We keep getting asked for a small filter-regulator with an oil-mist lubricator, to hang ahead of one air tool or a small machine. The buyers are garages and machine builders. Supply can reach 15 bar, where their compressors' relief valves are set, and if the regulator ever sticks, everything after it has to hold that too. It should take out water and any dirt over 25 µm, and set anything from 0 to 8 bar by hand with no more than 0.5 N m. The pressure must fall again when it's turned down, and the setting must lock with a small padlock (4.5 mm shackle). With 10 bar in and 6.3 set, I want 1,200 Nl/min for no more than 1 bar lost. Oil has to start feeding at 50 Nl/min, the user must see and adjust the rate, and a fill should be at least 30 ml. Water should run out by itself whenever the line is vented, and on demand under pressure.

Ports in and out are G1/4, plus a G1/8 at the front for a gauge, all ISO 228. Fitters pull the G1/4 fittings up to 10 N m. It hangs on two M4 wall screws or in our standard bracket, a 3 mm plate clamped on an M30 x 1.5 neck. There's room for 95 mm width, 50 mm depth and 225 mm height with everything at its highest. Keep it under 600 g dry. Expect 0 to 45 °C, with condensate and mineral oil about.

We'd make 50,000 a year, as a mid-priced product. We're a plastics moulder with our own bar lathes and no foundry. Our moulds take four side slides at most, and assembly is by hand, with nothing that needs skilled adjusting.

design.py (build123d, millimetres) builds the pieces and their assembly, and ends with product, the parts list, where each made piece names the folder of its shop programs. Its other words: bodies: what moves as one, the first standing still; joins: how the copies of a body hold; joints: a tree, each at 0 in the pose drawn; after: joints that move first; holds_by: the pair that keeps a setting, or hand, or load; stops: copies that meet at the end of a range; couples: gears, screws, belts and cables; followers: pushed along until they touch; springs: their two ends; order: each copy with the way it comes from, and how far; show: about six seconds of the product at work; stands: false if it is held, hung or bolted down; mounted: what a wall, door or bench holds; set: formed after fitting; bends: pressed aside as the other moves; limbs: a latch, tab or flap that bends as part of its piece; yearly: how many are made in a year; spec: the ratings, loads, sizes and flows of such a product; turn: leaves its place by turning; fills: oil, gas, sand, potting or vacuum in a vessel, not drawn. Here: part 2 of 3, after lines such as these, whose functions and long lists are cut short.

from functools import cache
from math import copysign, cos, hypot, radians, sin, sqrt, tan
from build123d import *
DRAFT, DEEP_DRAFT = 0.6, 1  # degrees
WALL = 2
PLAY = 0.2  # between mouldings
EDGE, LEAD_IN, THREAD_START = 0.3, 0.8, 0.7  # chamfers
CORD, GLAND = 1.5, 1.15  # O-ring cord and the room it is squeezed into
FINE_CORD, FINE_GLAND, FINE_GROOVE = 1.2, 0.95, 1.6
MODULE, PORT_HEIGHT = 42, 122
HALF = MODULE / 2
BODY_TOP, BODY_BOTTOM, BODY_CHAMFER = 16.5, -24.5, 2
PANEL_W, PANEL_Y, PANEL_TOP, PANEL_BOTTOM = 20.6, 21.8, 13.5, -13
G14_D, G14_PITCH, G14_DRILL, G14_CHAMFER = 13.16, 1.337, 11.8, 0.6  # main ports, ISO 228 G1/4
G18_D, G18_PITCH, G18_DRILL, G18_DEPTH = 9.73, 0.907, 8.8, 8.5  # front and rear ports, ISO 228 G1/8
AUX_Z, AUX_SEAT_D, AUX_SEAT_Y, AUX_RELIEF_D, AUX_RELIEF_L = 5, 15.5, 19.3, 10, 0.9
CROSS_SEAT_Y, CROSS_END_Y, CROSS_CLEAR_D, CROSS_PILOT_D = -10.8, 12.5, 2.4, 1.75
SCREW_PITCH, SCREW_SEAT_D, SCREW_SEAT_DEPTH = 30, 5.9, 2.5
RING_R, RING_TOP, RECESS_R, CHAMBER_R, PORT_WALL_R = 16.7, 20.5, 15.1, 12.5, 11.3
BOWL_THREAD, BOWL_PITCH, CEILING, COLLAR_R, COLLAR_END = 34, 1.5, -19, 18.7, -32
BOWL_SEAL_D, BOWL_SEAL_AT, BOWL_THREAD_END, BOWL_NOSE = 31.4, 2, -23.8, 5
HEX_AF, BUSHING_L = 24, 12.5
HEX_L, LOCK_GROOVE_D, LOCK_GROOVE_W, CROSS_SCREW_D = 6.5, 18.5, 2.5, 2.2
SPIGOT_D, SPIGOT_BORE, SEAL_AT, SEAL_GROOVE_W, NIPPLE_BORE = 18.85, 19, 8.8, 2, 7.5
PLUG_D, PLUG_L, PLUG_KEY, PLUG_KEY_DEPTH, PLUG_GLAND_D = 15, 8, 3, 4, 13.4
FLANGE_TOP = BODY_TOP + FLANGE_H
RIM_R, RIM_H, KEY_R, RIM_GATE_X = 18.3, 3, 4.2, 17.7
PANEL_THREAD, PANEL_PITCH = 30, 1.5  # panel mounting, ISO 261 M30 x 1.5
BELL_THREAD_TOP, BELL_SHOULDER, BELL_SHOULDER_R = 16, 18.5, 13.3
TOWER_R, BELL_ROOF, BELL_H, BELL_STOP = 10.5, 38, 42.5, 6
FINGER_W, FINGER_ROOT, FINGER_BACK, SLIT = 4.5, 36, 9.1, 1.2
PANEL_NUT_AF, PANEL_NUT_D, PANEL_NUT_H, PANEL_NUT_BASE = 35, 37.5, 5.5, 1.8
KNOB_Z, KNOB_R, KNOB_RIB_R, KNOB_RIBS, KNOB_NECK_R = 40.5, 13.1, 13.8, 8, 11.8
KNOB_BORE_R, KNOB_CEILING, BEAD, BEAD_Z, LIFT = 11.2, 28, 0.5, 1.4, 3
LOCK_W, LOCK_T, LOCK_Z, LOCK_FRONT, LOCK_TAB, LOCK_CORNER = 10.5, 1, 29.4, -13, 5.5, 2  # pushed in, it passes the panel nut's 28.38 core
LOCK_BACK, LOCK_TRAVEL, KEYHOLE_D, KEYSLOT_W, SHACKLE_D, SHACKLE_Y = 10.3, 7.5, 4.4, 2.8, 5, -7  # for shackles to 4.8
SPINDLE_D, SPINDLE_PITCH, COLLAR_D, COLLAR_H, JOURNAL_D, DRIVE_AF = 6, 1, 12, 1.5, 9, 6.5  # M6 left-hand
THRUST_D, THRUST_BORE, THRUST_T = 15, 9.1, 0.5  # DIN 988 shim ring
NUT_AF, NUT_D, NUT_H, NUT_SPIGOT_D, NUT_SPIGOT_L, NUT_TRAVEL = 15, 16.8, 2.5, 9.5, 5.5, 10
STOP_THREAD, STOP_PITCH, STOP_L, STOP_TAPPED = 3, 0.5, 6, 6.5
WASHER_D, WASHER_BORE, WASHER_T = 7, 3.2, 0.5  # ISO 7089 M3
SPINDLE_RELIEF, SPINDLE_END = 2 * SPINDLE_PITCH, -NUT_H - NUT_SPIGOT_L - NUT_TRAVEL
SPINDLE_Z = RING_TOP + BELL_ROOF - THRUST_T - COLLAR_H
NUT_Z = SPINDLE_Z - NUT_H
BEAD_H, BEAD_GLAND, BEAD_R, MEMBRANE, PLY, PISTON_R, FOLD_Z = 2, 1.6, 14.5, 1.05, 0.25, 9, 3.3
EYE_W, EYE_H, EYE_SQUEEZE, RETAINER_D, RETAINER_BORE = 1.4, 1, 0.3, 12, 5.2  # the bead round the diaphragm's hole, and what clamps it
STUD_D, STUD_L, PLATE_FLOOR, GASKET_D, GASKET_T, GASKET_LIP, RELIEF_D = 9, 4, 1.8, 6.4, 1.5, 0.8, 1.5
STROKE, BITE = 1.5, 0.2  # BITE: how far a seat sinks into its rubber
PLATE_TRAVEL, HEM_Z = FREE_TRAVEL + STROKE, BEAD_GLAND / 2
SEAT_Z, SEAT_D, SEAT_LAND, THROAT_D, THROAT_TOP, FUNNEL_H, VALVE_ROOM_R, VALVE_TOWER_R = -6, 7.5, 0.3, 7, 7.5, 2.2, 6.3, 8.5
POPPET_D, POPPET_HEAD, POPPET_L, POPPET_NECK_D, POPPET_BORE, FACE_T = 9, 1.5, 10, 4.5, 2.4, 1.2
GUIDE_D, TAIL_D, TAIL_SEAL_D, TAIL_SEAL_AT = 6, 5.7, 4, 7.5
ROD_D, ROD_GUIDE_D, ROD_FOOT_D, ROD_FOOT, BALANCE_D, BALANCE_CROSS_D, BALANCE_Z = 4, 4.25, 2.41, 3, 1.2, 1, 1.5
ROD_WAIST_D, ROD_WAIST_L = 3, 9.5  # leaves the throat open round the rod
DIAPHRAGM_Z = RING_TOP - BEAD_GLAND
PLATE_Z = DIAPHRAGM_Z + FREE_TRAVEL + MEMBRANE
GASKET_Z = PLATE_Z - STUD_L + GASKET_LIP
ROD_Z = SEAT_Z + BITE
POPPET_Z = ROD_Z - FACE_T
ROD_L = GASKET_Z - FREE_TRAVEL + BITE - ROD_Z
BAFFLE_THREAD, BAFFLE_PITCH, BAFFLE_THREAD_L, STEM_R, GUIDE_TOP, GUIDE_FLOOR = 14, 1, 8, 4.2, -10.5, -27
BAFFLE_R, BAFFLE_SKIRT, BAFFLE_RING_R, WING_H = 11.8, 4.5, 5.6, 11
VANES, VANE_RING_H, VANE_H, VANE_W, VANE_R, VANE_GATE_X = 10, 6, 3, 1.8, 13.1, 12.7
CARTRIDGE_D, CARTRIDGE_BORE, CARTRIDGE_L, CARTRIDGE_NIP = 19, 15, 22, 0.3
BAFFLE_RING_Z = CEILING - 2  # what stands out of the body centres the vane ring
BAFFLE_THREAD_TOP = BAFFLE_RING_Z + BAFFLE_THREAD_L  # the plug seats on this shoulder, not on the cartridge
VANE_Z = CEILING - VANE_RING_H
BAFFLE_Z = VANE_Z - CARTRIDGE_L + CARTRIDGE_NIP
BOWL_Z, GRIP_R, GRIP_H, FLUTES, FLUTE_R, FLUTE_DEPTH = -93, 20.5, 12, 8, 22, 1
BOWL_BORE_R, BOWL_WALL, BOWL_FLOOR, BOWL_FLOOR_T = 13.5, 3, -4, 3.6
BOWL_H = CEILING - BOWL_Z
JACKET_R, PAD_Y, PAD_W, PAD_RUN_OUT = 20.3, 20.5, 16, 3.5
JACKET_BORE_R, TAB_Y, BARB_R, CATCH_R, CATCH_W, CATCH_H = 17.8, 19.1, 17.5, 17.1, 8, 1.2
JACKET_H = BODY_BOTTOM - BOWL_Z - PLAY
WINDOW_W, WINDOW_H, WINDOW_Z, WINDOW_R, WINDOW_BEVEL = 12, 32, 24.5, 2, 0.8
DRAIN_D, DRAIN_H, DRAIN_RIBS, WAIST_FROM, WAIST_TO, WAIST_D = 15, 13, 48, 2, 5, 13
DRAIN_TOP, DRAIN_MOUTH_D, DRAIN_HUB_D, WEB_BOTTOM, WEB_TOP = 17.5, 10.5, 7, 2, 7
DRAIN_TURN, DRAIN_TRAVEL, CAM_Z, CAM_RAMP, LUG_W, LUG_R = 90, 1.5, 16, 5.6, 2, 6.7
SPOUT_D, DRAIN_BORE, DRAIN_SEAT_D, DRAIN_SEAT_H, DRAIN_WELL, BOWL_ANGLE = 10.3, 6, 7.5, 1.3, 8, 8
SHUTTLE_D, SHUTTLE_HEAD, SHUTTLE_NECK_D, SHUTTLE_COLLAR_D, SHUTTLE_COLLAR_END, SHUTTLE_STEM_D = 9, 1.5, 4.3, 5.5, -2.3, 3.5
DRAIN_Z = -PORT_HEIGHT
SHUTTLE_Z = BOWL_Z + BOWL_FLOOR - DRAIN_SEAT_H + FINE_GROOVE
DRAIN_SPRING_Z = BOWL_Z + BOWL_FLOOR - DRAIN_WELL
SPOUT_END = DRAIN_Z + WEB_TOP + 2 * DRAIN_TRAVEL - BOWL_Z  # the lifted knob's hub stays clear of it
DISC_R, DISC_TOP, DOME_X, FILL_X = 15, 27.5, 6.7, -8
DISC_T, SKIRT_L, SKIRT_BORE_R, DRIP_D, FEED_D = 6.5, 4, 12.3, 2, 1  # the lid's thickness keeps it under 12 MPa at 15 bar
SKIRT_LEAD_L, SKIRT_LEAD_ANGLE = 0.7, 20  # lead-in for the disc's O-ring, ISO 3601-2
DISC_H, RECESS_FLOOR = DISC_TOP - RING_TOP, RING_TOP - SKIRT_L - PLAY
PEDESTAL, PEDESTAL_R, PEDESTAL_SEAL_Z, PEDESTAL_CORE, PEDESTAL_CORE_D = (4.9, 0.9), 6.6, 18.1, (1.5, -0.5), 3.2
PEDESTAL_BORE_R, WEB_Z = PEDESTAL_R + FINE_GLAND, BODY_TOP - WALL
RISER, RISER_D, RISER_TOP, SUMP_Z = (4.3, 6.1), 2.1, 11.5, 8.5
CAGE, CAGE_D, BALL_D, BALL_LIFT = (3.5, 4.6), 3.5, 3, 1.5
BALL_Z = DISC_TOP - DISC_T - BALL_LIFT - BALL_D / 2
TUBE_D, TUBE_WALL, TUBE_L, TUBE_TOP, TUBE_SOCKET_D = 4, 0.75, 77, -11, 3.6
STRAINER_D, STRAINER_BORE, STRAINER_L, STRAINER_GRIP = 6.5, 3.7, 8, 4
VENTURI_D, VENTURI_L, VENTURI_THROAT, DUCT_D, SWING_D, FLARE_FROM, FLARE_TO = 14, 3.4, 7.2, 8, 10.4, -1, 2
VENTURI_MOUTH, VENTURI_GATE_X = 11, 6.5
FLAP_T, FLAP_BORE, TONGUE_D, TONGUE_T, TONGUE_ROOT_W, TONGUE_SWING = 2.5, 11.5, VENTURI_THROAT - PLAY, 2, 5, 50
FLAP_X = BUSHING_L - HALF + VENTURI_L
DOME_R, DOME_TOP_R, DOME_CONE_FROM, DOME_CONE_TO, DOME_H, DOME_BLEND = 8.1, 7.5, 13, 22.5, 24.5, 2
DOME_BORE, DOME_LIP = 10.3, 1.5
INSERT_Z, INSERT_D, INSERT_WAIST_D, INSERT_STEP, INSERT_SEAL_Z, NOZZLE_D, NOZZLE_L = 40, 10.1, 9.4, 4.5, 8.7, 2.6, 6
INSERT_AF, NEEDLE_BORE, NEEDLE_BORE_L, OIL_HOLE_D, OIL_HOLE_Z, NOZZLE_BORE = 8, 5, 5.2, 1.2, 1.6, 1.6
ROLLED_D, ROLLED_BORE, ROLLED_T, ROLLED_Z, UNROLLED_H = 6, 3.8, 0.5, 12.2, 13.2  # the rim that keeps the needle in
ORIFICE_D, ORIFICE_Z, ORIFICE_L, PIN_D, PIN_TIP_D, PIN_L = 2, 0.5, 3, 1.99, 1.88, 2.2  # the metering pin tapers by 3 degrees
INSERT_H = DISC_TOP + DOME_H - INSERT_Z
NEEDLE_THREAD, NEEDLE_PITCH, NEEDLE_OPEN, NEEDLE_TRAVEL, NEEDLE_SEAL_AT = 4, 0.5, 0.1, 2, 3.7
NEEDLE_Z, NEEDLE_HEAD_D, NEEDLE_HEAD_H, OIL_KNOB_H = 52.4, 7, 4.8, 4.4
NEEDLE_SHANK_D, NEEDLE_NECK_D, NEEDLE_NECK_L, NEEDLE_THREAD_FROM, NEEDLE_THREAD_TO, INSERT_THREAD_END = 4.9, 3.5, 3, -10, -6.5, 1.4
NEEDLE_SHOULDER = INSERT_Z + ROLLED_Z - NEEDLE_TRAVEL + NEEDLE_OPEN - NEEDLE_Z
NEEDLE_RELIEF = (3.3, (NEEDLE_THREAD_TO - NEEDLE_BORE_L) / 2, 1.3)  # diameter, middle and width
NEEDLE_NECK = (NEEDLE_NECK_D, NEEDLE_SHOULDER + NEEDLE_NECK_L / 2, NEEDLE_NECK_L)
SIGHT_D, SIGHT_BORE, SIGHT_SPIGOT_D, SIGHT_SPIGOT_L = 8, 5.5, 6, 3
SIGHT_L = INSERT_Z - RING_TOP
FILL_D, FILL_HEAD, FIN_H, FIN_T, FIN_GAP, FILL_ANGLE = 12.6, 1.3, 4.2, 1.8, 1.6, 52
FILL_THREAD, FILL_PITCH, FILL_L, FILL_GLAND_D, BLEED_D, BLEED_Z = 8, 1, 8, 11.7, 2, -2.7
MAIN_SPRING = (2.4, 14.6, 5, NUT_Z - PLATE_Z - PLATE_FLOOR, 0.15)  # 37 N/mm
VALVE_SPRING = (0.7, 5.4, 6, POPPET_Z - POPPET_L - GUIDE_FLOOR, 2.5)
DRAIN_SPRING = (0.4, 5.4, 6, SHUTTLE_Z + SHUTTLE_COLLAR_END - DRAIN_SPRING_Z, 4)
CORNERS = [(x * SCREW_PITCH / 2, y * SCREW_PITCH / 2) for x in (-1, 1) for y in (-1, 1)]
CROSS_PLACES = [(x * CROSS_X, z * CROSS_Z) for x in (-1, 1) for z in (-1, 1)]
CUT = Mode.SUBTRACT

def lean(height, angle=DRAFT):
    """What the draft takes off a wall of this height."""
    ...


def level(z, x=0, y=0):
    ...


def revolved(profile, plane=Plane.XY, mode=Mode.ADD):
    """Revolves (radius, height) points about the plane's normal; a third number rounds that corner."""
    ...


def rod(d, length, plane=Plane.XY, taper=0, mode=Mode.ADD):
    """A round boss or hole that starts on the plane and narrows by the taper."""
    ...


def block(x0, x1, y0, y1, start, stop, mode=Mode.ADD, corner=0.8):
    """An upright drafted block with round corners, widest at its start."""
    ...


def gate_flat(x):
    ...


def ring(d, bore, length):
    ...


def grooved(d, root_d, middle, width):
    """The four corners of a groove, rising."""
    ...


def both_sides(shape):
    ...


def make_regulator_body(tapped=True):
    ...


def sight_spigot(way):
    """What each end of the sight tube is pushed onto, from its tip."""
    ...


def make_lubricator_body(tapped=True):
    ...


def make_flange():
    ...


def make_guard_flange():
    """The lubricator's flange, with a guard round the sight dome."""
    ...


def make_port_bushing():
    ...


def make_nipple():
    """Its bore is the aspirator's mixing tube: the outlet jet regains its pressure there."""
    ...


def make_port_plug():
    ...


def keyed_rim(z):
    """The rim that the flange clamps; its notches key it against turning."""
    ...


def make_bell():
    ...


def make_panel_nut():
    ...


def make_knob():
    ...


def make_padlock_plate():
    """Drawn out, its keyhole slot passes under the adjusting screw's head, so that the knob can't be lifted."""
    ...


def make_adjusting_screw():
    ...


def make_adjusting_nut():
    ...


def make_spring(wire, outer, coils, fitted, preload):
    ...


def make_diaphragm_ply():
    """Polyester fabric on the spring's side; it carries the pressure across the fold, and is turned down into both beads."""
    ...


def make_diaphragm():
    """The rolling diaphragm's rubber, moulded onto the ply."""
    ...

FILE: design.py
def make_diaphragm_plate():
    """Parted and gated at its lip, above the band on which the diaphragm rolls."""
    top, cup = RING_TOP + BELL_STOP - PLAY - PLATE_Z, MAIN_SPRING[1] / 2 + 0.3
    r, end = (GASKET_D + PLAY) / 2, GASKET_LIP - STUD_L
    floor = end + GASKET_T - EYE_SQUEEZE
    with BuildPart() as plate:
        revolved([(RELIEF_D / 2, floor), (r, floor), (r, end), (STUD_D / 2 - PLAY, end), (STUD_D / 2, end + PLAY),
                  (STUD_D / 2, 0), (PISTON_R - lean(top), 0), (PISTON_R, top), (cup + lean(top), top), (cup, PLATE_FLOOR), (RELIEF_D / 2, PLATE_FLOOR)])
    return plate.part


def make_diaphragm_retainer():
    """Welded on the plate's stud by ultrasound, it clamps the diaphragm's eye and the relief gasket."""
    r, hole, top = RETAINER_D / 2, RETAINER_BORE / 2, STUD_L - MEMBRANE - EYE_H + EYE_SQUEEZE
    bore = STUD_D / 2 - 0.03  # the shear joint is drawn as welded
    with BuildPart() as retainer:
        revolved([(hole + EDGE, 0), (r - lean(top), 0), (r, top), (bore, top), (bore, GASKET_LIP), (hole, GASKET_LIP), (hole, EDGE)])
    return retainer.part


def make_relief_gasket():
    return ring(GASKET_D, RELIEF_D, GASKET_T)


def rod_foot_profile():
    r = ROD_FOOT_D / 2  # knurled, drawn plain
    return [(r - EDGE / 2, -ROD_FOOT), (r, EDGE - ROD_FOOT), (r, 0)]


def rod_waist_profile():
    return [(ROD_WAIST_D / 2, 0), (ROD_WAIST_D / 2, ROD_WAIST_L)]


def make_push_rod():
    """The holes in its foot let the outlet pressure through the poppet, which balances it."""
    with BuildPart() as push_rod:
        revolved([(0, -ROD_FOOT), *rod_foot_profile(), *rod_waist_profile(), (ROD_D / 2, ROD_WAIST_L), (ROD_D / 2, ROD_L - BITE), (ROD_D / 2 - BITE, ROD_L), (0, ROD_L)])
        rod(BALANCE_D, ROD_FOOT + BALANCE_Z + BALANCE_D, level(-ROD_FOOT), mode=CUT)
        rod(BALANCE_CROSS_D, ROD_D, Plane((-ROD_D / 2, 0, BALANCE_Z), z_dir=(1, 0, 0)), mode=CUT)
    return push_rod.part


def poppet_profile():
    """From the tail's end to the head."""
    tail = TAIL_D / 2
    return [(tail - EDGE / 2, -POPPET_L), (tail, EDGE - POPPET_L), (tail, -POPPET_HEAD), (POPPET_D / 2, -POPPET_HEAD)]


def make_poppet():
    with BuildPart() as poppet:
        revolved([(0, -POPPET_L), *poppet_profile(), (POPPET_D / 2, 0), (0, 0)])
        rod(POPPET_NECK_D, FACE_T)
        revolved(grooved(GUIDE_D, TAIL_SEAL_D, -TAIL_SEAL_AT, FINE_GROOVE), mode=CUT)
        Hole(POPPET_BORE / 2)
    return poppet.part


def make_poppet_face():
    return ring(POPPET_D, POPPET_NECK_D, FACE_T)


def make_vane_ring():
    hub, bore = CARTRIDGE_D / 2, BAFFLE_THREAD / 2 + PLAY
    with BuildPart() as vane:
        with BuildSketch(Plane.YZ.offset(hub - 1.5)):
            Polygon((-VANE_W / 2, 0), (VANE_W / 2, 0), (VANE_H + VANE_W / 2, VANE_H), (VANE_H - VANE_W / 2, VANE_H), align=None)
        extrude(amount=VANE_R - hub + 2)
        rod(2 * VANE_R, VANE_H, mode=Mode.INTERSECT)
    with BuildPart() as vane_ring:
        revolved([(bore + lean(VANE_RING_H), 0), (hub, 0), (hub, VANE_H), (VALVE_TOWER_R, VANE_RING_H), (bore, VANE_RING_H)])
        with PolarLocations(0, VANES):
            add(vane.part)
        gate_flat(VANE_GATE_X)
    return vane_ring.part


def make_baffle_plug():
    top, floor, thread = GUIDE_TOP - BAFFLE_Z, GUIDE_FLOOR - BAFFLE_Z, BAFFLE_RING_Z - BAFFLE_Z
    pilot, guide, seal = (CARTRIDGE_BORE - PLAY) / 2, GUIDE_D / 2, POPPET_Z - TAIL_SEAL_AT - BAFFLE_Z
    with BuildPart() as plug:
        revolved([(0, floor - WALL), (guide - 0.7, floor - WALL), (guide - 0.4, -0.5), (pilot - WALL, -0.5), (pilot - 1.5, -WALL), (BAFFLE_R - 2.5, -WALL),
                  (BAFFLE_R - 1.5, -BAFFLE_SKIRT), (BAFFLE_R, -BAFFLE_SKIRT), (BAFFLE_R, 1.5 - BAFFLE_SKIRT), (BAFFLE_R - 1.5, 0), (pilot, 0), (pilot - 0.1, 1.3), (STEM_R, 1.5),
                  (STEM_R, thread), (STEM_R - lean(top - thread), top), (guide + 0.3, top), (guide + lean(top - seal), top - LEAD_IN), (guide - lean(seal - floor), floor), (0, floor)])
        with BuildSketch(level(thread)), PolarLocations((STEM_R + BAFFLE_RING_R) / 2, 4, 45):  # clean air rises between these spokes
            Rectangle(2.4, 1.4)
        extrude(amount=BAFFLE_THREAD_L, taper=DRAFT)
        revolved([(BAFFLE_RING_R, 0), (BAFFLE_THREAD / 2, 0), (BAFFLE_THREAD / 2, BAFFLE_THREAD_L), (BAFFLE_RING_R + lean(BAFFLE_THREAD_L), BAFFLE_THREAD_L)], level(thread))
        for side in (-1, 1):  # wings to turn it by
            block(side * guide, side * (BAFFLE_R - 1.8), -1.1, 1.1, -0.5, -WING_H)
    return plug.part


def make_oil_bowl():
    r, nose, run_out = BOWL_THREAD / 2, (BOWL_SEAL_D - 0.3) / 2, COLLAR_END - BOWL_Z - 1
    bore, under, groove, barb = BOWL_BORE_R - lean(BOWL_H, DEEP_DRAFT), BOWL_FLOOR - BOWL_FLOOR_T, CATCH_R - PLAY, CATCH_H + PLAY
    with BuildPart() as bowl:
        revolved([(0, under), (8, under, 3), (13.8, -2.2, 2), (BARB_R - PLAY, -2.2, 1), (BARB_R, -GRIP_H), (GRIP_R - lean(GRIP_H), -GRIP_H, 0.5), (GRIP_R, 0),
                  (groove, 0), (groove, barb), (BARB_R, barb), (BARB_R, barb + EDGE), (groove, barb + 1.3), (bore + BOWL_WALL, barb + 2), (r - PLAY, run_out - 1), (r, run_out),
                  (r, BOWL_H - BOWL_NOSE), (nose, BOWL_H - BOWL_NOSE + THREAD_START), *grooved(2 * nose, BOWL_SEAL_D - 2 * GLAND, BOWL_H - BOWL_SEAL_AT, SEAL_GROOVE_W),
                  (nose, BOWL_H - EDGE), (nose - EDGE, BOWL_H), (BOWL_BORE_R, BOWL_H), (bore, 1.5, 6), (6.8, BOWL_FLOOR, 4), (0, BOWL_FLOOR)])
        for place in PolarLocations(GRIP_R - FLUTE_DEPTH + FLUTE_R, FLUTES, 180 / FLUTES):
            revolved([(0, -GRIP_H), (FLUTE_R + lean(GRIP_H), -GRIP_H), (FLUTE_R, -2.5), (FLUTE_R - 2, -0.5), (0, -0.5)], Plane(place), CUT)
    return bowl.part


def make_filter_bowl():
    lug, well, bore = DRAIN_Z + CAM_Z - BOWL_Z, BOWL_FLOOR - DRAIN_WELL, DRAIN_BORE / 2
    root, seat = LUG_W / 2 + lean(BOWL_FLOOR - lug), BOWL_FLOOR - DRAIN_SEAT_H
    with BuildPart() as bowl:
        add(make_oil_bowl())
        rod(SPOUT_D, SPOUT_END - BOWL_FLOOR, level(BOWL_FLOOR), DRAFT)
        with BuildSketch(Plane.XZ):  # two lugs, on which the drain knob's cams ride
            Polygon((EDGE, lug), (LUG_W / 2, lug + 0.4), (root, BOWL_FLOOR), (-root, BOWL_FLOOR), (-LUG_W / 2, lug + 0.4), (-EDGE, lug), align=None)
        extrude(amount=LUG_R, both=True)
        revolved([(0, SPOUT_END), (bore - lean(seat - SPOUT_END), SPOUT_END), (bore, seat), (DRAIN_SEAT_D / 2, BOWL_FLOOR), (0, BOWL_FLOOR)], mode=CUT)
        with BuildSketch(level(SPOUT_END)), PolarLocations(SHUTTLE_STEM_D / 2 + PLAY, 3):  # ribs carry the spring; the water runs between them
            Rectangle(WALL, 1.2, align=(Align.MIN, Align.CENTER))
        extrude(amount=well - SPOUT_END, taper=DRAFT)
    return bowl.part


def make_jacket():
    with BuildPart() as jacket:
        with BuildSketch():
            Circle(JACKET_R)
            with PolarLocations(PAD_Y, 4):
                Polygon((0, -PAD_W / 2), (0, PAD_W / 2), (-4, PAD_W / 2 + 3), (-4, -PAD_W / 2 - 3), align=None)
        extrude(amount=JACKET_H)
        corner = hypot(PAD_Y, PAD_W / 2) + PLAY
        revolved([(JACKET_BORE_R, 0), (JACKET_R - PLAY, 0), (corner, PAD_RUN_OUT), (corner, JACKET_H), (COLLAR_R + PLAY, JACKET_H)], mode=Mode.INTERSECT)
        with BuildSketch():  # two catches snap under the bowl's barb as the jacket springs oval
            Rectangle(CATCH_W, 2 * COLLAR_R)
            Circle(CATCH_R, mode=CUT)
        extrude(amount=CATCH_H)
        tab = [(PAD_W / 2, JACKET_H), (PANEL_W / 2, JACKET_H + BODY_CHAMFER), (PANEL_W / 2, PANEL_BOTTOM - BOWL_Z - PLAY)]
        for angle in (0, 90, 180, 270):
            face = Plane.XZ.rotated((0, 0, angle)).offset(PAD_Y)
            if angle % 180 == 0:  # tabs key the jacket in the body while the bowl turns inside it
                with BuildSketch(face):
                    Polygon(*tab, *[(-x, z) for x, z in tab[::-1]], align=None)
                extrude(amount=TAB_Y - PAD_Y)
                draft(jacket.faces().sort_by_distance(face.z_dir * TAB_Y + (0, 0, JACKET_H + 5))[0], level(JACKET_H), DEEP_DRAFT)
            for inset, depth, taper in ((0, WINDOW_BEVEL + PLAY, 45), (WINDOW_BEVEL, 5, 2)):
                with BuildSketch(face), Locations((0, WINDOW_Z)):
                    RectangleRounded(WINDOW_W - 2 * inset, WINDOW_H - 2 * inset, WINDOW_R - inset)
                extrude(amount=-depth, taper=taper, mode=CUT)
    return jacket.part


def make_drain_knob():
    """Its cams hold the shuttle shut. A quarter turn frees it: the spring lifts it when the line is vented, a push does under pressure."""
    r, step, low = DRAIN_D / 2, radians(180 / DRAIN_RIBS), CAM_Z - DRAIN_TRAVEL
    with BuildPart() as track:
        with BuildSketch(Plane.XZ):
            Polygon((-r, CAM_Z), (-CAM_RAMP / 2, CAM_Z), (CAM_RAMP / 2, low), (r, low), (r, DRAIN_TOP), (-r, DRAIN_TOP), align=None)
        extrude(amount=-r)
        with Locations(Pos(0, -LUG_W / sqrt(2)) * Rot(0, 0, DRAIN_TURN / 2)):
            Box(DRAIN_D, DRAIN_D, DRAIN_TOP, align=Align.MIN, mode=Mode.INTERSECT)
    with BuildPart() as knob:
        with BuildSketch():
            Polygon(*[((r - k % 2 * 0.4) * cos(k * step), (r - k % 2 * 0.4) * sin(k * step)) for k in range(2 * DRAIN_RIBS)], align=None)
        extrude(amount=DRAIN_H, taper=DRAFT)
        revolved([(r + PLAY, WAIST_FROM), (r + PLAY, WAIST_TO), (WAIST_D / 2, WAIST_TO), (WAIST_D / 2, WAIST_FROM + 1), (r - 0.5, WAIST_FROM)], mode=CUT)
        rod(DRAIN_D - 1.2, DRAIN_TOP - DRAIN_H, level(DRAIN_H), DEEP_DRAFT)
        rod(DRAIN_MOUTH_D, -DRAIN_TOP, level(DRAIN_TOP), DRAFT, CUT)
        add(both_sides(track.part), mode=CUT)
        rod(DRAIN_HUB_D, WEB_TOP, taper=DRAFT)
        with BuildSketch(), PolarLocations((DRAIN_HUB_D + DRAIN_MOUTH_D) / 4, 3):  # the water runs out between these spokes
            Rectangle(3, 1.5)
        extrude(amount=WEB_TOP, taper=DRAFT)
        Hole(SHUTTLE_STEM_D / 2 - 0.03)  # grips a knurl on the stem, which is drawn plain
    return knob.part


def shuttle_profile():
    """From the tip to the underside of the head."""
    end, stem, collar = DRAIN_Z + WEB_BOTTOM - SHUTTLE_Z, SHUTTLE_STEM_D / 2, SHUTTLE_COLLAR_D / 2
    return [(stem - EDGE, end), (stem, end + EDGE), (stem, SHUTTLE_COLLAR_END), (collar, SHUTTLE_COLLAR_END), (collar, 0), (SHUTTLE_D / 2, 0)]


def make_drain_shuttle():
    profile = shuttle_profile()
    with BuildPart() as shuttle:
        revolved([(0, profile[0][1]), *profile, (SHUTTLE_D / 2, SHUTTLE_HEAD), (0, SHUTTLE_HEAD)])
        revolved(grooved(DRAIN_BORE, SHUTTLE_NECK_D, -FINE_GROOVE / 2, FINE_GROOVE), mode=CUT)
    return shuttle.part


def make_sight_dome():
    """Dome and lid are one clear moulding, which fits its off-centre pedestal one way only. Both its seals are radial, so that they stay squeezed when pressure lifts it."""
    lip, top, ceiling, slope = DOME_H - DOME_LIP, level(DISC_H, DOME_X), DISC_H - DISC_T, lean(SEAL_GROOVE_W, DEEP_DRAFT)
    seal, shoulder, ledge = RECESS_R - GLAND, SEAL_GROOVE_W - SKIRT_L, PEDESTAL_SEAL_Z + FINE_GROOVE / 2 - RING_TOP
    lead_in = [(seal - slope - lean(SKIRT_LEAD_L, SKIRT_LEAD_ANGLE), -SKIRT_L, EDGE), (seal - slope, SKIRT_LEAD_L - SKIRT_L, EDGE)]
    with BuildPart() as dome:
        foot = DOME_R + 2 * DOME_BLEND
        revolved([(0, -1), (foot, -1), (foot, 0), (DOME_R, 0, DOME_BLEND), (DOME_R - lean(DOME_CONE_FROM), DOME_CONE_FROM), (DOME_TOP_R + 0.1, DOME_CONE_TO), (DOME_TOP_R, DOME_H), (0, DOME_H)], top)
        revolved([(0, -SKIRT_L), *lead_in, (seal, shoulder), (DISC_R - slope, shoulder), (DISC_R, 0), (DISC_R, DISC_H), (0, DISC_H)])
        rod(2 * DISC_R, SKIRT_L + DISC_H + DOME_H, level(-SKIRT_L), mode=Mode.INTERSECT)
        rod(FILL_D + PLAY, FILL_HEAD, level(DISC_H, FILL_X), mode=CUT)
        keyed_rim(0)
        with BuildSketch(level(-SKIRT_L)) as fields:  # cored between the sockets and a rib
            Circle(SKIRT_BORE_R)
            with Locations(PEDESTAL):
                Circle(PEDESTAL_BORE_R + 1.5, mode=CUT)
            with Locations((FILL_X, 0)):
                Circle(FILL_THREAD / 2 + WALL, mode=CUT)
            with Locations((FILL_X + FILL_THREAD / 2, 0)):
                Rectangle(3, MODULE, mode=CUT)
            fillet(fields.vertices(), 0.8)
        extrude(amount=SKIRT_L + ceiling, taper=DEEP_DRAFT, mode=CUT)
        revolved([(0, -SKIRT_L), (PEDESTAL_BORE_R + EDGE, -SKIRT_L), (PEDESTAL_BORE_R + slope, 2 * EDGE - SKIRT_L), (PEDESTAL_BORE_R, ledge),
                  (PEDESTAL_R + PLAY, ledge), (PEDESTAL_R + PLAY - slope, ceiling), (0, ceiling)], level(0, *PEDESTAL), CUT)
        rod(DOME_BORE, ledge - DISC_H - lip, top.offset(lip), -DRAFT, CUT)
        with BuildSketch(top.offset(lip)):  # keys the drip insert
            RegularPolygon((INSERT_AF + PLAY) / 2, 6, major_radius=False)
        extrude(amount=DOME_LIP, taper=DEEP_DRAFT, mode=CUT)
        with Locations((FILL_X, 0, DISC_H)):
            CounterBoreHole(FILL_THREAD / 2, FILL_GLAND_D / 2, GLAND)
    return dome.part


def make_sight_tube():
    """The oil rises outside it and drips inside it."""
    return ring(SIGHT_D, SIGHT_BORE, SIGHT_L)


def insert_profile():
    """The drip insert's outside, from the nozzle to the rim."""
    return [(NOZZLE_D / 2, -NOZZLE_L), (NOZZLE_D / 2, -SIGHT_SPIGOT_L), *sight_spigot(-1), (INSERT_WAIST_D / 2, 0),
            (INSERT_WAIST_D / 2, INSERT_STEP), (INSERT_D / 2, INSERT_STEP), (INSERT_D / 2, INSERT_H)]


def make_drip_insert(rolled=True):
    """Its rim is rolled in over the needle's shoulder, which then can't be screwed out."""
    r, bore, top = ROLLED_D / 2, NEEDLE_BORE / 2, ROLLED_Z + ROLLED_T
    rolled_rim = [(r, top, EDGE), (ROLLED_BORE / 2, top), (ROLLED_BORE / 2, ROLLED_Z), (bore, ROLLED_Z)]
    turned_rim = [(r, UNROLLED_H), (bore + EDGE, UNROLLED_H), (bore, UNROLLED_H - EDGE)]
    with BuildPart() as insert:
        revolved([(0, -NOZZLE_L), *insert_profile(), (0, INSERT_H)])
        revolved(grooved(DOME_BORE, DOME_BORE - 2 * GLAND, INSERT_SEAL_Z, SEAL_GROOVE_W), mode=CUT)
        with BuildSketch(level(INSERT_H)):
            Circle(INSERT_D)
            RegularPolygon(INSERT_AF / 2, 6, major_radius=False, mode=CUT)
        extrude(amount=-DOME_LIP, mode=CUT)
        for d, floor in ((NEEDLE_BORE, INSERT_H - NEEDLE_BORE_L), (NEEDLE_THREAD, INSERT_THREAD_END), (NEEDLE_THREAD - NEEDLE_PITCH, ORIFICE_Z),
                         (ORIFICE_D, ORIFICE_Z - ORIFICE_L), (NOZZLE_BORE, -NOZZLE_L)):
            rod(d, INSERT_H - floor, level(floor), mode=CUT)
        rod(OIL_HOLE_D, INSERT_D, Plane((0, 0, OIL_HOLE_Z), z_dir=(1, 0, 0)), mode=CUT)
        revolved([(bore, INSERT_H), (r, INSERT_H), *(rolled_rim if rolled else turned_rim)])
    return insert.part


def needle_profile():
    """From the point to the underside of the head; the pin meters, and the cone behind it shuts on the orifice's edge."""
    seat, shank, r, stem = INSERT_Z + ORIFICE_Z + NEEDLE_OPEN - NEEDLE_Z, NEEDLE_SHANK_D / 2, NEEDLE_THREAD / 2, PIN_D / 2 + EDGE
    return [(PIN_TIP_D / 2, seat - PIN_L), (PIN_D / 2, seat), (stem, seat + EDGE), (stem, NEEDLE_THREAD_FROM), (r - EDGE, NEEDLE_THREAD_FROM),
            (r, NEEDLE_THREAD_FROM + EDGE), (r, -NEEDLE_BORE_L), (shank, -NEEDLE_BORE_L), (shank, NEEDLE_SHOULDER + NEEDLE_NECK_L), (NEEDLE_HEAD_D / 2, NEEDLE_SHOULDER + NEEDLE_NECK_L)]


def make_needle():
    profile, head = needle_profile(), NEEDLE_HEAD_D / 2
    with BuildPart() as needle:
        revolved([(0, profile[0][1]), *profile, (head, NEEDLE_HEAD_H - EDGE), (head - EDGE, NEEDLE_HEAD_H), (0, NEEDLE_HEAD_H)])
        revolved(grooved(NEEDLE_BORE, NEEDLE_BORE - 2 * FINE_GLAND, -NEEDLE_SEAL_AT, FINE_GROOVE), mode=CUT)
        for groove in (NEEDLE_RELIEF, NEEDLE_NECK):
            revolved(grooved(NEEDLE_BORE, *groove), mode=CUT)
    return needle.part


def make_needle_knob():
    bore = NEEDLE_HEAD_D / 2 - 0.02  # pressed onto the heated head, so that it flows into the knurl free of stress; the knurl is drawn plain
    with BuildPart() as knob:
        revolved([(bore, 0), (DOME_TOP_R, 0), (DOME_TOP_R - lean(OIL_KNOB_H), OIL_KNOB_H, 0.4), (bore, OIL_KNOB_H)])
    return knob.part


def make_fill_plug():
    r = FILL_D / 2
    with BuildPart() as plug:
        with BuildSketch(Plane.XZ.offset(FIN_GAP / 2), Plane.XZ.offset(-FIN_GAP / 2 - FIN_T)):  # two fins with a screwdriver slot between them
            with BuildLine():
                arc = ThreePointArc((r - 0.8, FILL_HEAD), (0, FILL_HEAD + FIN_H), (0.8 - r, FILL_HEAD))
                Line(arc @ 1, arc @ 0)
            make_face()
        extrude(amount=FIN_T)
        rod(FILL_D, FILL_HEAD)
        draft(plug.faces().filter_by(Axis.Y), level(FILL_HEAD), 1)
        rod(FILL_THREAD, -FILL_L)
        rod(FILL_THREAD - 2 * WALL, FILL_L - 1, level(-FILL_L), DRAFT, CUT)
        rod(BLEED_D, FILL_D, Plane((0, -r, BLEED_Z), z_dir=(0, 1, 0)), mode=CUT)  # vents the bowl while four turns still hold
    return plug.part


def make_venturi():
    with BuildPart() as venturi:
        r, throat = VENTURI_D / 2, VENTURI_THROAT / 2
        revolved([(VENTURI_MOUTH / 2, 0), (r, 0), (r - lean(VENTURI_L), VENTURI_L), (throat, VENTURI_L), (throat, VENTURI_L - 1, 1)])
        with BuildSketch(), PolarLocations(r, 4):  # notches pass the upstream pressure to the bowl
            Rectangle(r, 2.5)
        extrude(amount=1.2, mode=CUT)
        gate_flat(VENTURI_GATE_X)
    return venturi.part


def make_flap():
    """The tongue fills the throat at rest, so that even a small flow makes the pressure drop that lifts the oil. It bends both ways: the line vents back through it."""
    with BuildPart() as flap:
        add(ring(VENTURI_D, FLAP_BORE, FLAP_T))
        with BuildSketch():
            Circle(TONGUE_D / 2)
            Rectangle(TONGUE_ROOT_W, FLAP_BORE / 2 + EDGE, align=(Align.CENTER, Align.MIN))
        extrude(amount=TONGUE_T)
    return flap.part


def make_suction_tube():
    return ring(TUBE_D, TUBE_D - 2 * TUBE_WALL, TUBE_L)


def make_oil_strainer():
    with BuildPart() as strainer:
        rod(STRAINER_D, -STRAINER_L)
        rod(STRAINER_BORE, 1.5 - STRAINER_L, mode=CUT)
    return strainer.part


def make_screw(d, length, tapping=True):
    head, height, tip, point = (share * d for share in ((0.95, 0.83, 0.1, 0.8) if tapping else (0.93, 0.8, 0.38, 0.12)))
    with BuildPart() as screw:
        revolved([(0, -length), (tip, -length), (d / 2, point - length), (d / 2, 0), (head, 0), (head, height, 0.4 * d), (0, height)])
        with BuildSketch(level(height)):
            for angle in (0, 90):
                Rectangle(d, d / 4, rotation=angle)
        extrude(amount=-height / 2, mode=CUT)
    return screw.part


def make_o_ring(bore, cord=CORD):
    with BuildPart() as o_ring:
        Torus((bore + cord) / 2, cord / 2)
    return o_ring.part


def make_ball():
    with BuildPart() as ball:
        Sphere(BALL_D / 2)
    return ball.part


def reg(z=0, x=0, y=0):
    """A point of the filter-regulator."""
    return (x - HALF, y, z + PORT_HEIGHT)


def lub(z=0, x=0, y=0):
    """A point of the lubricator."""
    return (x + HALF, y, z + PORT_HEIGHT)


if __name__ == "__main__":
    jacket, bushing, plug = make_jacket(), make_port_bushing(), make_port_plug()
    flange_screw, cross_screw = make_screw(2.9, 9.5), make_screw(CROSS_SCREW_D, 25)
    modules, plugged, downstream = (reg, lub), ((lub, -1), (lub, 1), (reg, 1)), (0, 90, 0)  # the fourth port takes the user's gauge
    assembly = Compound(children=[
        Location(reg()) * make_regulator_body(),  # Regulator body-1
        Location(lub()) * make_lubricator_body(),  # Lubricator body-1
        Location(reg(BODY_TOP)) * make_flange(),  # Flange-1
        Location(lub(BODY_TOP)) * make_guard_flange(),  # Guard flange-1
        *[Location(at(FLANGE_TOP - SCREW_SEAT_DEPTH, *corner)) * flange_screw for at in modules for corner in CORNERS],  # Flange screw
        Location(reg(0, -HALF), (0, 90, 90)) * bushing,  # Port bushing-1
        Location(lub(0, HALF), (0, -90, 90)) * bushing,  # Port bushing-2
        Location(reg(0, HALF), (0, 90, 90)) * make_nipple(),  # Nipple-1
        *[Location(at(0, side * (HALF - SEAL_AT)), downstream) * make_o_ring(16) for at in modules for side in (-1, 1)],  # Port O-ring
        *[Location(at(z, x, CROSS_SEAT_Y), (90, 0, 0)) * cross_screw for at in modules for x, z in CROSS_PLACES],  # Cross screw
        *[Location(at(AUX_Z, 0, side * AUX_SEAT_Y), (-90 * side, 0, 0)) * plug for at, side in plugged],  # Port plug
        *[Location(at(AUX_Z, 0, side * (AUX_SEAT_Y + GLAND / 2)), (90, 0, 0)) * make_o_ring(10) for at, side in plugged],  # Plug O-ring
        Location(reg(RING_TOP)) * make_bell(),  # Bell-1
        Location(reg(FLANGE_TOP)) * make_panel_nut(),  # Panel nut-1
        Location(reg(KNOB_Z)) * make_knob(),  # Knob-1
        Location(reg(KNOB_Z + LOCK_Z)) * make_padlock_plate(),  # Padlock plate-1
        Location(reg(KNOB_Z + LOCK_Z + LOCK_T + FINE_GLAND / 2)) * make_o_ring(4, FINE_CORD),  # Padlock O-ring-1
        Location(reg(SPINDLE_Z)) * make_adjusting_screw(),  # Adjusting screw-1
        Location(reg(SPINDLE_Z + COLLAR_H)) * ring(THRUST_D, THRUST_BORE, THRUST_T),  # Thrust washer-1
        Location(reg(NUT_Z)) * make_adjusting_nut(),  # Adjusting nut-1
        Location(reg(SPINDLE_Z + SPINDLE_END - WASHER_T)) * ring(WASHER_D, WASHER_BORE, WASHER_T),  # Stop washer-1
        Location(reg(SPINDLE_Z + SPINDLE_END - WASHER_T), (180, 0, 0)) * make_screw(STOP_THREAD, STOP_L, tapping=False),  # Stop screw-1
        Location(reg(PLATE_Z + PLATE_FLOOR)) * make_spring(*MAIN_SPRING),  # Adjusting spring-1
        Location(reg(PLATE_Z)) * make_diaphragm_plate(),  # Diaphragm plate-1
        Location(reg(DIAPHRAGM_Z)) * make_diaphragm(),  # Diaphragm-1
        Location(reg(DIAPHRAGM_Z)) * make_diaphragm_ply(),  # Diaphragm ply-1
        Location(reg(PLATE_Z - STUD_L)) * make_diaphragm_retainer(),  # Diaphragm retainer-1
        Location(reg(GASKET_Z)) * make_relief_gasket(),  # Relief gasket-1
        Location(reg(ROD_Z)) * make_push_rod(),  # Push rod-1
        Location(reg(POPPET_Z)) * make_poppet(),  # Poppet-1
        Location(reg(POPPET_Z)) * make_poppet_face(),  # Poppet face-1
        Location(reg(POPPET_Z - TAIL_SEAL_AT)) * make_o_ring(4, FINE_CORD),  # Poppet O-ring-1
        Location(reg(GUIDE_FLOOR)) * make_spring(*VALVE_SPRING),  # Valve spring-1
        Location(reg(VANE_Z)) * make_vane_ring(),  # Vane ring-1
        Location(reg(BAFFLE_Z)) * ring(CARTRIDGE_D, CARTRIDGE_BORE, CARTRIDGE_L - CARTRIDGE_NIP),  # Filter cartridge-1
        Location(reg(BAFFLE_Z)) * make_baffle_plug(),  # Baffle plug-1
        Location(reg(BOWL_Z), (0, 0, BOWL_ANGLE)) * make_filter_bowl(),  # Filter bowl-1
        Location(lub(BOWL_Z)) * make_oil_bowl(),  # Oil bowl-1
        *[Location(at(BOWL_Z)) * jacket for at in modules],  # Jacket
        *[Location(at(CEILING - BOWL_SEAL_AT)) * make_o_ring(28.5) for at in modules],  # Bowl O-ring
        Location(reg(DRAIN_Z), (0, 0, BOWL_ANGLE - DRAIN_TURN / 2)) * make_drain_knob(),  # Drain knob-1
        Location(reg(SHUTTLE_Z)) * make_drain_shuttle(),  # Drain shuttle-1
        Location(reg(DRAIN_SPRING_Z)) * make_spring(*DRAIN_SPRING),  # Drain spring-1
        Location(reg(SHUTTLE_Z - FINE_GROOVE / 2)) * make_o_ring(4),  # Drain O-ring-1
        Location(lub(BALL_Z, *CAGE)) * make_ball(),  # Check ball-1
        Location(lub(TUBE_TOP - TUBE_L, *RISER)) * make_suction_tube(),  # Suction tube-1
        Location(lub(TUBE_TOP - TUBE_L + STRAINER_GRIP, *RISER)) * make_oil_strainer(),  # Oil strainer-1
        Location(lub(0, FLAP_X - VENTURI_L), downstream) * make_venturi(),  # Venturi-1
        Location(lub(0, FLAP_X - BITE / 2), (0, 90, -90)) * make_flap(),  # Flap-1
        Location(lub(RING_TOP)) * make_sight_dome(),  # Sight dome-1
        Location(lub(RING_TOP - SKIRT_L + SEAL_GROOVE_W / 2)) * make_o_ring(27.5),  # Disc O-ring-1
        Location(lub(PEDESTAL_SEAL_Z, *PEDESTAL)) * make_o_ring(13, FINE_CORD),  # Dome O-ring-1
        Location(lub(RING_TOP, DOME_X)) * make_sight_tube(),  # Sight tube-1
        Location(lub(INSERT_Z, DOME_X)) * make_drip_insert(),  # Drip insert-1
        Location(lub(INSERT_Z + INSERT_SEAL_Z, DOME_X)) * make_o_ring(8),  # Top O-ring-1
        Location(lub(DISC_TOP - GLAND / 2, FILL_X)) * make_o_ring(8),  # Top O-ring-2
        Location(lub(NEEDLE_Z, DOME_X)) * make_needle(),  # Needle-1
        Location(lub(NEEDLE_Z - NEEDLE_SEAL_AT, DOME_X)) * make_o_ring(3, FINE_CORD),  # Needle O-ring-1
        Location(lub(NEEDLE_Z, DOME_X)) * make_needle_knob(),  # Needle knob-1
        Location(lub(DISC_TOP, FILL_X), (0, 0, FILL_ANGLE)) * make_fill_plug(),  # Fill plug-1
    ])


def thread(male, d, pitch, start, stop, x=0):
    return {"male": male, "d": d, "pitch": pitch, "from": [x, 0, start], "to": [x, 0, stop]}


def put(way, travel, *copies):
    return {"put": list(copies), "from": way, "travel": travel}


def numbered(name, *numbers):
    return [f"{name}-{n}" for n in numbers]


UP, DOWN, LEFT, RIGHT, FRONT, BACK = [0, 0, 1], [0, 0, -1], [-1, 0, 0], [1, 0, 0], [0, -1, 0], [0, 1, 0]
NYLON, ACETAL, CLEAR, BRASS, NBR, STAINLESS = "PA6-GF30", "acetal (POM)", "PC", "brass C360", "rubber NBR", "stainless steel 304"
GREY, NATURAL = "#55585b plastic", "#d9d3c0 plastic"
BODY_THREADS = [thread(False, BOWL_THREAD, BOWL_PITCH, COLLAR_END, BOWL_THREAD_END),
                *[{"male": False, "d": G18_D, "pitch": G18_PITCH, "from": [0, side * (AUX_SEAT_Y - AUX_RELIEF_L), AUX_Z], "to": [0, side * (AUX_SEAT_Y - G18_DEPTH), AUX_Z]} for side in (-1, 1)]]
BOWL_NECK = thread(True, BOWL_THREAD, BOWL_PITCH, BOWL_H - BOWL_NOSE, COLLAR_END - BOWL_Z - 1)

MADE = {  # material, finish, threads; the list can't say that the M6 is left-handed
    "Regulator body": (NYLON, GREY, *BODY_THREADS, thread(False, BAFFLE_THREAD, BAFFLE_PITCH, CEILING, BAFFLE_THREAD_TOP)),
    "Lubricator body": (NYLON, GREY, *BODY_THREADS),
    "Flange": (NYLON, "#f26a2b plastic"),
    "Guard flange": (NYLON, "#f26a2b plastic"),
    "Port bushing": (BRASS, "nickel", thread(False, G14_D, G14_PITCH, 0, BUSHING_L)),
    "Nipple": (BRASS, "brass"),
    "Bell": (NYLON, GREY, thread(True, PANEL_THREAD, PANEL_PITCH, BELL_THREAD_TOP, RIM_H)),
    "Panel nut": (NYLON, GREY, thread(False, PANEL_THREAD, PANEL_PITCH, 0, PANEL_NUT_H)),
    "Knob": (ACETAL, GREY),
    "Padlock plate": ("galvanised steel DX51D", "zinc steel"),
    "Adjusting screw": (BRASS, "brass", thread(True, SPINDLE_D, SPINDLE_PITCH, SPINDLE_END, -SPINDLE_RELIEF), thread(False, STOP_THREAD, STOP_PITCH, SPINDLE_END, SPINDLE_END + STOP_TAPPED)),
    "Adjusting nut": (BRASS, "brass", thread(False, SPINDLE_D, SPINDLE_PITCH, -NUT_SPIGOT_L, NUT_H)),
    "Adjusting spring": ("spring steel", "zinc steel"),
    "Diaphragm plate": (ACETAL, NATURAL),
    "Diaphragm": (NBR, "black rubber"),
    "Diaphragm ply": ("fabric", "white fabric"),
    "Diaphragm retainer": (ACETAL, NATURAL),
    "Relief gasket": (NBR, "black rubber"),
    "Push rod": (BRASS, "brass"),
    "Poppet": (BRASS, "brass"),
    "Poppet face": (NBR, "black rubber"),
    "Valve spring": (STAINLESS, "stainless steel"),
    "Vane ring": (ACETAL, NATURAL),
    "Baffle plug": (ACETAL, NATURAL, thread(True, BAFFLE_THREAD, BAFFLE_PITCH, BAFFLE_RING_Z - BAFFLE_Z + BAFFLE_THREAD_L, BAFFLE_RING_Z - BAFFLE_Z)),
    "Filter bowl": (CLEAR, "clear", BOWL_NECK),
    "Oil bowl": (CLEAR, "clear", BOWL_NECK),
    "Jacket": (NYLON, GREY),
    "Drain knob": (ACETAL, NATURAL),
    "Drain shuttle": (BRASS, "nickel"),
    "Drain spring": (STAINLESS, "stainless steel"),
    "Suction tube": ("TPU", NATURAL),
    "Venturi": (ACETAL, NATURAL),
    "Flap": (NBR, "black rubber"),
    "Sight dome": (CLEAR, "clear", thread(False, FILL_THREAD, FILL_PITCH, DISC_H - GLAND, -SKIRT_L, FILL_X)),
    "Sight tube": ("TPU", "clear"),
    "Drip insert": ("brass C260", "brass", thread(False, NEEDLE_THREAD, NEEDLE_PITCH, INSERT_H - NEEDLE_BORE_L, INSERT_THREAD_END)),
    "Needle": (BRASS, "brass", thread(True, NEEDLE_THREAD, NEEDLE_PITCH, NEEDLE_THREAD_FROM, NEEDLE_THREAD_TO)),
    "Needle knob": (CLEAR, "clear"),
    "Fill plug": (NYLON, GREY, thread(True, FILL_THREAD, FILL_PITCH, -FILL_L, 0)),
}
O_RINGS = {"Port": "16x1.5", "Plug": "10x1.5", "Poppet": "4x1.2", "Padlock": "4x1.2", "Bowl": "28.5x1.5", "Drain": "4x1.5",
           "Disc": "27.5x1.5", "Dome": "13x1.2", "Top": "8x1.5", "Needle": "3x1.2"}
WORKING_TURN, FULL_TURN = (360 * travel / SPINDLE_PITCH for travel in (7, NUT_TRAVEL))  # 6 and 9 bar
OIL_SHUT, OIL_FULL = (360 * (lift - NEEDLE_OPEN) / NEEDLE_PITCH for lift in (0, NEEDLE_TRAVEL))

product = {
    "name": "Filter-regulator with lubricator",
    "yearly": 50000,
    "pieces": {
        **{name: {"folder": name.lower().replace(" ", "_"), "material": material, "finish": finish, "threads": threads, "set": name == "Drip insert"}
           for name, (material, finish, *threads) in MADE.items()},
        **{f"{name} O-ring": {"bought": f"ORING {size}", "material": NBR} for name, size in O_RINGS.items()},
        "Flange screw": {"bought": "TAPPING 2.9x9.5"},
        "Cross screw": {"bought": "TAPPING 2.2x25"},
        "Stop screw": {"bought": "ISO7045 M3x6"},  # set with thread locker
        "Stop washer": {"bought": "ISO7089 M3"},
        "Thrust washer": {"bought": "shim ring DIN 988 9 x 15 x 0.5", "material": STAINLESS, "finish": "stainless steel"},
        "Port plug": {"bought": "G1/8 socket blanking plug with O-ring groove", "material": BRASS, "finish": "nickel", "threads": [thread(True, G18_D, G18_PITCH, -PLUG_L, 0)]},
        "Oil strainer": {"bought": "porous sintered filter cap 40 micron, for 4 mm tube", "material": "HDPE", "finish": "white plastic", "grams": 0.1},
        "Check ball": {"bought": "BALL 3", "material": STAINLESS},
        "Filter cartridge": {"bought": "porous sintered filter element 20 micron, 19 x 15 x 22", "material": "HDPE", "finish": "white plastic", "grams": 1.5},
    },
    "bodies": {
        "frame": [],
        "screw": ["Adjusting screw-1", "Thrust washer-1", "Stop washer-1", "Stop screw-1"],
        "knob": ["Knob-1", "Padlock O-ring-1"],
        "padlock plate": ["Padlock plate-1"],
        "nut": ["Adjusting nut-1"],
        "piston": ["Diaphragm plate-1", "Diaphragm retainer-1", "Relief gasket-1"],
        "poppet": ["Poppet-1", "Poppet face-1", "Poppet O-ring-1", "Push rod-1"],
        "drain": ["Drain knob-1", "Drain shuttle-1", "Drain O-ring-1"],
        "needle": ["Needle-1", "Needle O-ring-1", "Needle knob-1"],
        "ball": ["Check ball-1"],
    },
    "joins": [
        ["Poppet face-1", "Poppet-1", "overmould"],
        ["Push rod-1", "Poppet-1", "press"],
        ["Diaphragm-1", "Diaphragm ply-1", "overmould"],
        ["Diaphragm retainer-1", "Diaphragm plate-1", "weld"],
        ["Drain knob-1", "Drain shuttle-1", "press"],
        ["Jacket-1", "Filter bowl-1", "snap"],
        ["Jacket-2", "Oil bowl-1", "snap"],
        ["Oil strainer-1", "Suction tube-1", "press"],
        ["Suction tube-1", "Lubricator body-1", "press"],
        ["Sight tube-1", "Lubricator body-1", "press"],
        ["Drip insert-1", "Sight tube-1", "press"],
        ["Needle knob-1", "Needle-1", "press"],
    ],
    "joints": [  # bowls, plugs and panel nut unscrew only for fitting and service, and have no joint
        {"name": "set", "type": "hinge", "on": "frame", "moves": "screw", "at": reg(SPINDLE_Z), "axis": DOWN, "range": [0, FULL_TURN], "after": {"unlock": LIFT}, "holds_by": ["Knob-1", "Bell-1"]},
        {"name": "unlock", "type": "slide", "on": "screw", "moves": "knob", "at": reg(KNOB_Z), "axis": UP, "range": [0, LIFT], "holds_by": ["Bell-1", "Knob-1"]},
        {"name": "padlock", "type": "slide", "on": "knob", "moves": "padlock plate", "at": reg(KNOB_Z + LOCK_Z), "axis": FRONT, "range": [0, LOCK_TRAVEL], "holds_by": ["Padlock O-ring-1", "Padlock plate-1"]},
        {"name": "nut", "type": "slide", "on": "frame", "moves": "nut", "at": reg(SPINDLE_Z), "axis": DOWN, "range": [0, NUT_TRAVEL]},
        {"name": "diaphragm", "type": "slide", "on": "frame", "moves": "piston", "at": reg(PLATE_Z), "axis": DOWN, "range": [-PLAY, PLATE_TRAVEL], "after": {"set": WORKING_TURN}, "holds_by": "load"},
        {"name": "valve", "type": "slide", "on": "frame", "moves": "poppet", "at": reg(POPPET_Z), "axis": DOWN, "range": [0, STROKE]},
        {"name": "drain", "type": "turn-slide", "on": "frame", "moves": "drain", "at": reg(DRAIN_Z), "axis": UP,
         "range": {"turn": [0, DRAIN_TURN], "slide": [0, DRAIN_TRAVEL]}, "holds_by": ["Drain O-ring-1", "Filter bowl-1"]},
        {"name": "oil", "type": "screw", "on": "frame", "moves": "needle", "at": lub(NEEDLE_Z, DOME_X), "axis": UP, "pitch": NEEDLE_PITCH,
         "range": [OIL_SHUT, OIL_FULL], "holds_by": ["Needle O-ring-1", "Drip insert-1"]},
        {"name": "check", "type": "slide", "on": "frame", "moves": "ball", "at": lub(BALL_Z, *CAGE), "axis": UP, "range": [0, BALL_LIFT], "holds_by": "load"},
    ],
    "limbs": [{"name": "tongue", "of": "Flap-1", "at": lub(-TONGUE_D / 2, FLAP_X + TONGUE_T / 2), "axis": BACK, "range": [0, TONGUE_SWING],  # it curls with the flow
               "box": [[side * (TONGUE_D + 0.1) / 2] * 3 for side in (-1, 1)]},
              *[{"name": name, "of": "Bell-1", "at": reg(RING_TOP + FINGER_ROOT, side * (TOWER_R - 1)), "axis": [0, side, 0], "range": [0, 2.5],
                 "box": [[side * TOWER_R - 3, -FINGER_W / 2 - 0.5, KNOB_Z - RING_TOP - 0.5], [side * TOWER_R + 3, FINGER_W / 2 + 0.5, FINGER_ROOT]]}
                for name, side in (("left finger", -1), ("right finger", 1))]],
    "stops": [
        {"joint": "unlock", "at": 0, "between": ["Knob-1", "Bell-1"]},
        {"joint": "unlock", "at": LIFT, "between": ["Knob-1", "Bell-1"]},
        {"joint": "padlock", "at": 0, "between": ["Padlock plate-1", "Knob-1"]},
        {"joint": "padlock", "at": LOCK_TRAVEL, "between": ["Padlock plate-1", "Adjusting screw-1"]},
        {"joint": "nut", "at": 0, "between": ["Adjusting nut-1", "Adjusting screw-1"]},
        {"joint": "nut", "at": NUT_TRAVEL, "between": ["Adjusting nut-1", "Stop washer-1"]},
        {"joint": "diaphragm", "at": -PLAY, "between": ["Diaphragm plate-1", "Bell-1"]},
        {"joint": "diaphragm", "at": PLATE_TRAVEL, "between": ["Diaphragm retainer-1", "Regulator body-1"]},
        *[{"joint": "drain.turn", "at": end, "between": ["Drain knob-1", "Filter bowl-1"]} for end in (0, DRAIN_TURN)],
        *[{"joint": "oil", "at": end, "between": ["Needle-1", "Drip insert-1"]} for end in (OIL_SHUT, OIL_FULL)],
        {"joint": "check", "at": 0, "between": ["Check ball-1", "Lubricator body-1"]},
        {"joint": "check", "at": BALL_LIFT, "between": ["Check ball-1", "Sight dome-1"]},
    ],
    "couples": [{"follows": "nut", "drive": "set", "ratio": SPINDLE_PITCH / 360, "between": ["Adjusting nut-1", "Adjusting screw-1"], "left": True}],
    "followers": [
        {"joint": "valve", "between": ["Push rod-1", "Relief gasket-1"], "toward": -1},
        {"joint": "drain.slide", "between": ["Drain knob-1", "Filter bowl-1"], "toward": 1},  # as vented; under pressure it stays shut until the knob is pushed
        *[{"joint": name, "between": [name, "Knob-1"], "toward": -1} for name in ("left finger", "right finger")],
    ],
    "bends": [[layer, clamp] for layer in ("Diaphragm-1", "Diaphragm ply-1") for clamp in ("Diaphragm plate-1", "Diaphragm retainer-1")],
    "springs": [
        {"copy": "Adjusting spring-1", "from": ["piston", reg(PLATE_Z + PLATE_FLOOR)], "to": ["nut", reg(NUT_Z)]},
        {"copy": "Valve spring-1", "from": ["frame", reg(GUIDE_FLOOR)], "to": ["poppet", reg(POPPET_Z - POPPET_L)]},
        {"copy": "Drain spring-1", "from": ["frame", reg(DRAIN_SPRING_Z)], "to": ["drain", reg(SHUTTLE_Z + SHUTTLE_COLLAR_END)]},
    ],
    "order": [
        {"put": ["Regulator body-1"]},
        {"group": "valve", "steps": [{"put": ["Poppet-1"]}, put(UP, 5, "Poppet face-1"), put(DOWN, 5, "Poppet O-ring-1"), put(UP, 5, "Push rod-1")]},  # the face is moulded on
        {"group": "filter", "steps": [{"put": ["Baffle plug-1"]}, put(UP, 40, "Filter cartridge-1"), put(UP, 20, "Vane ring-1"), put(UP, 20, "Valve spring-1"), put(UP, 10, "@valve")]},
        put(DOWN, 50, "@filter"),
        {"group": "diaphragm", "steps": [{"put": ["Diaphragm ply-1"]}, put(DOWN, 6, "Diaphragm-1")]},
        {"group": "piston", "steps": [{"put": ["Diaphragm plate-1"]}, put(DOWN, 5, "Relief gasket-1"), put(DOWN, 10, "@diaphragm"), put(DOWN, 5, "Diaphragm retainer-1")]},
        put(UP, 10, "@piston"), put(UP, 10, "Adjusting spring-1"),
        {"group": "screw", "steps": [{"put": ["Adjusting screw-1"]}, put(DOWN, 25, "Adjusting nut-1"), put(DOWN, 5, "Stop washer-1"), put(DOWN, 10, "Stop screw-1"), put(UP, 20, "Thrust washer-1")]},
        {"group": "bell", "steps": [{"put": ["Bell-1"]}, put(DOWN, 60, "@screw")]},
        put(UP, 40, "@bell"), put(UP, 65, "Flange-1"), put(UP, 15, *numbered("Flange screw", 1, 2, 3, 4)), put(UP, 50, "Panel nut-1"),
        {"group": "knob", "steps": [{"put": ["Knob-1"]}, put(DOWN, 35, "Padlock O-ring-1"), put(FRONT, 25, "Padlock plate-1")]},
        put(UP, 40, "@knob"),
        {"group": "shuttle", "steps": [{"put": ["Drain shuttle-1"]}, put(DOWN, 25, "Drain O-ring-1")]},
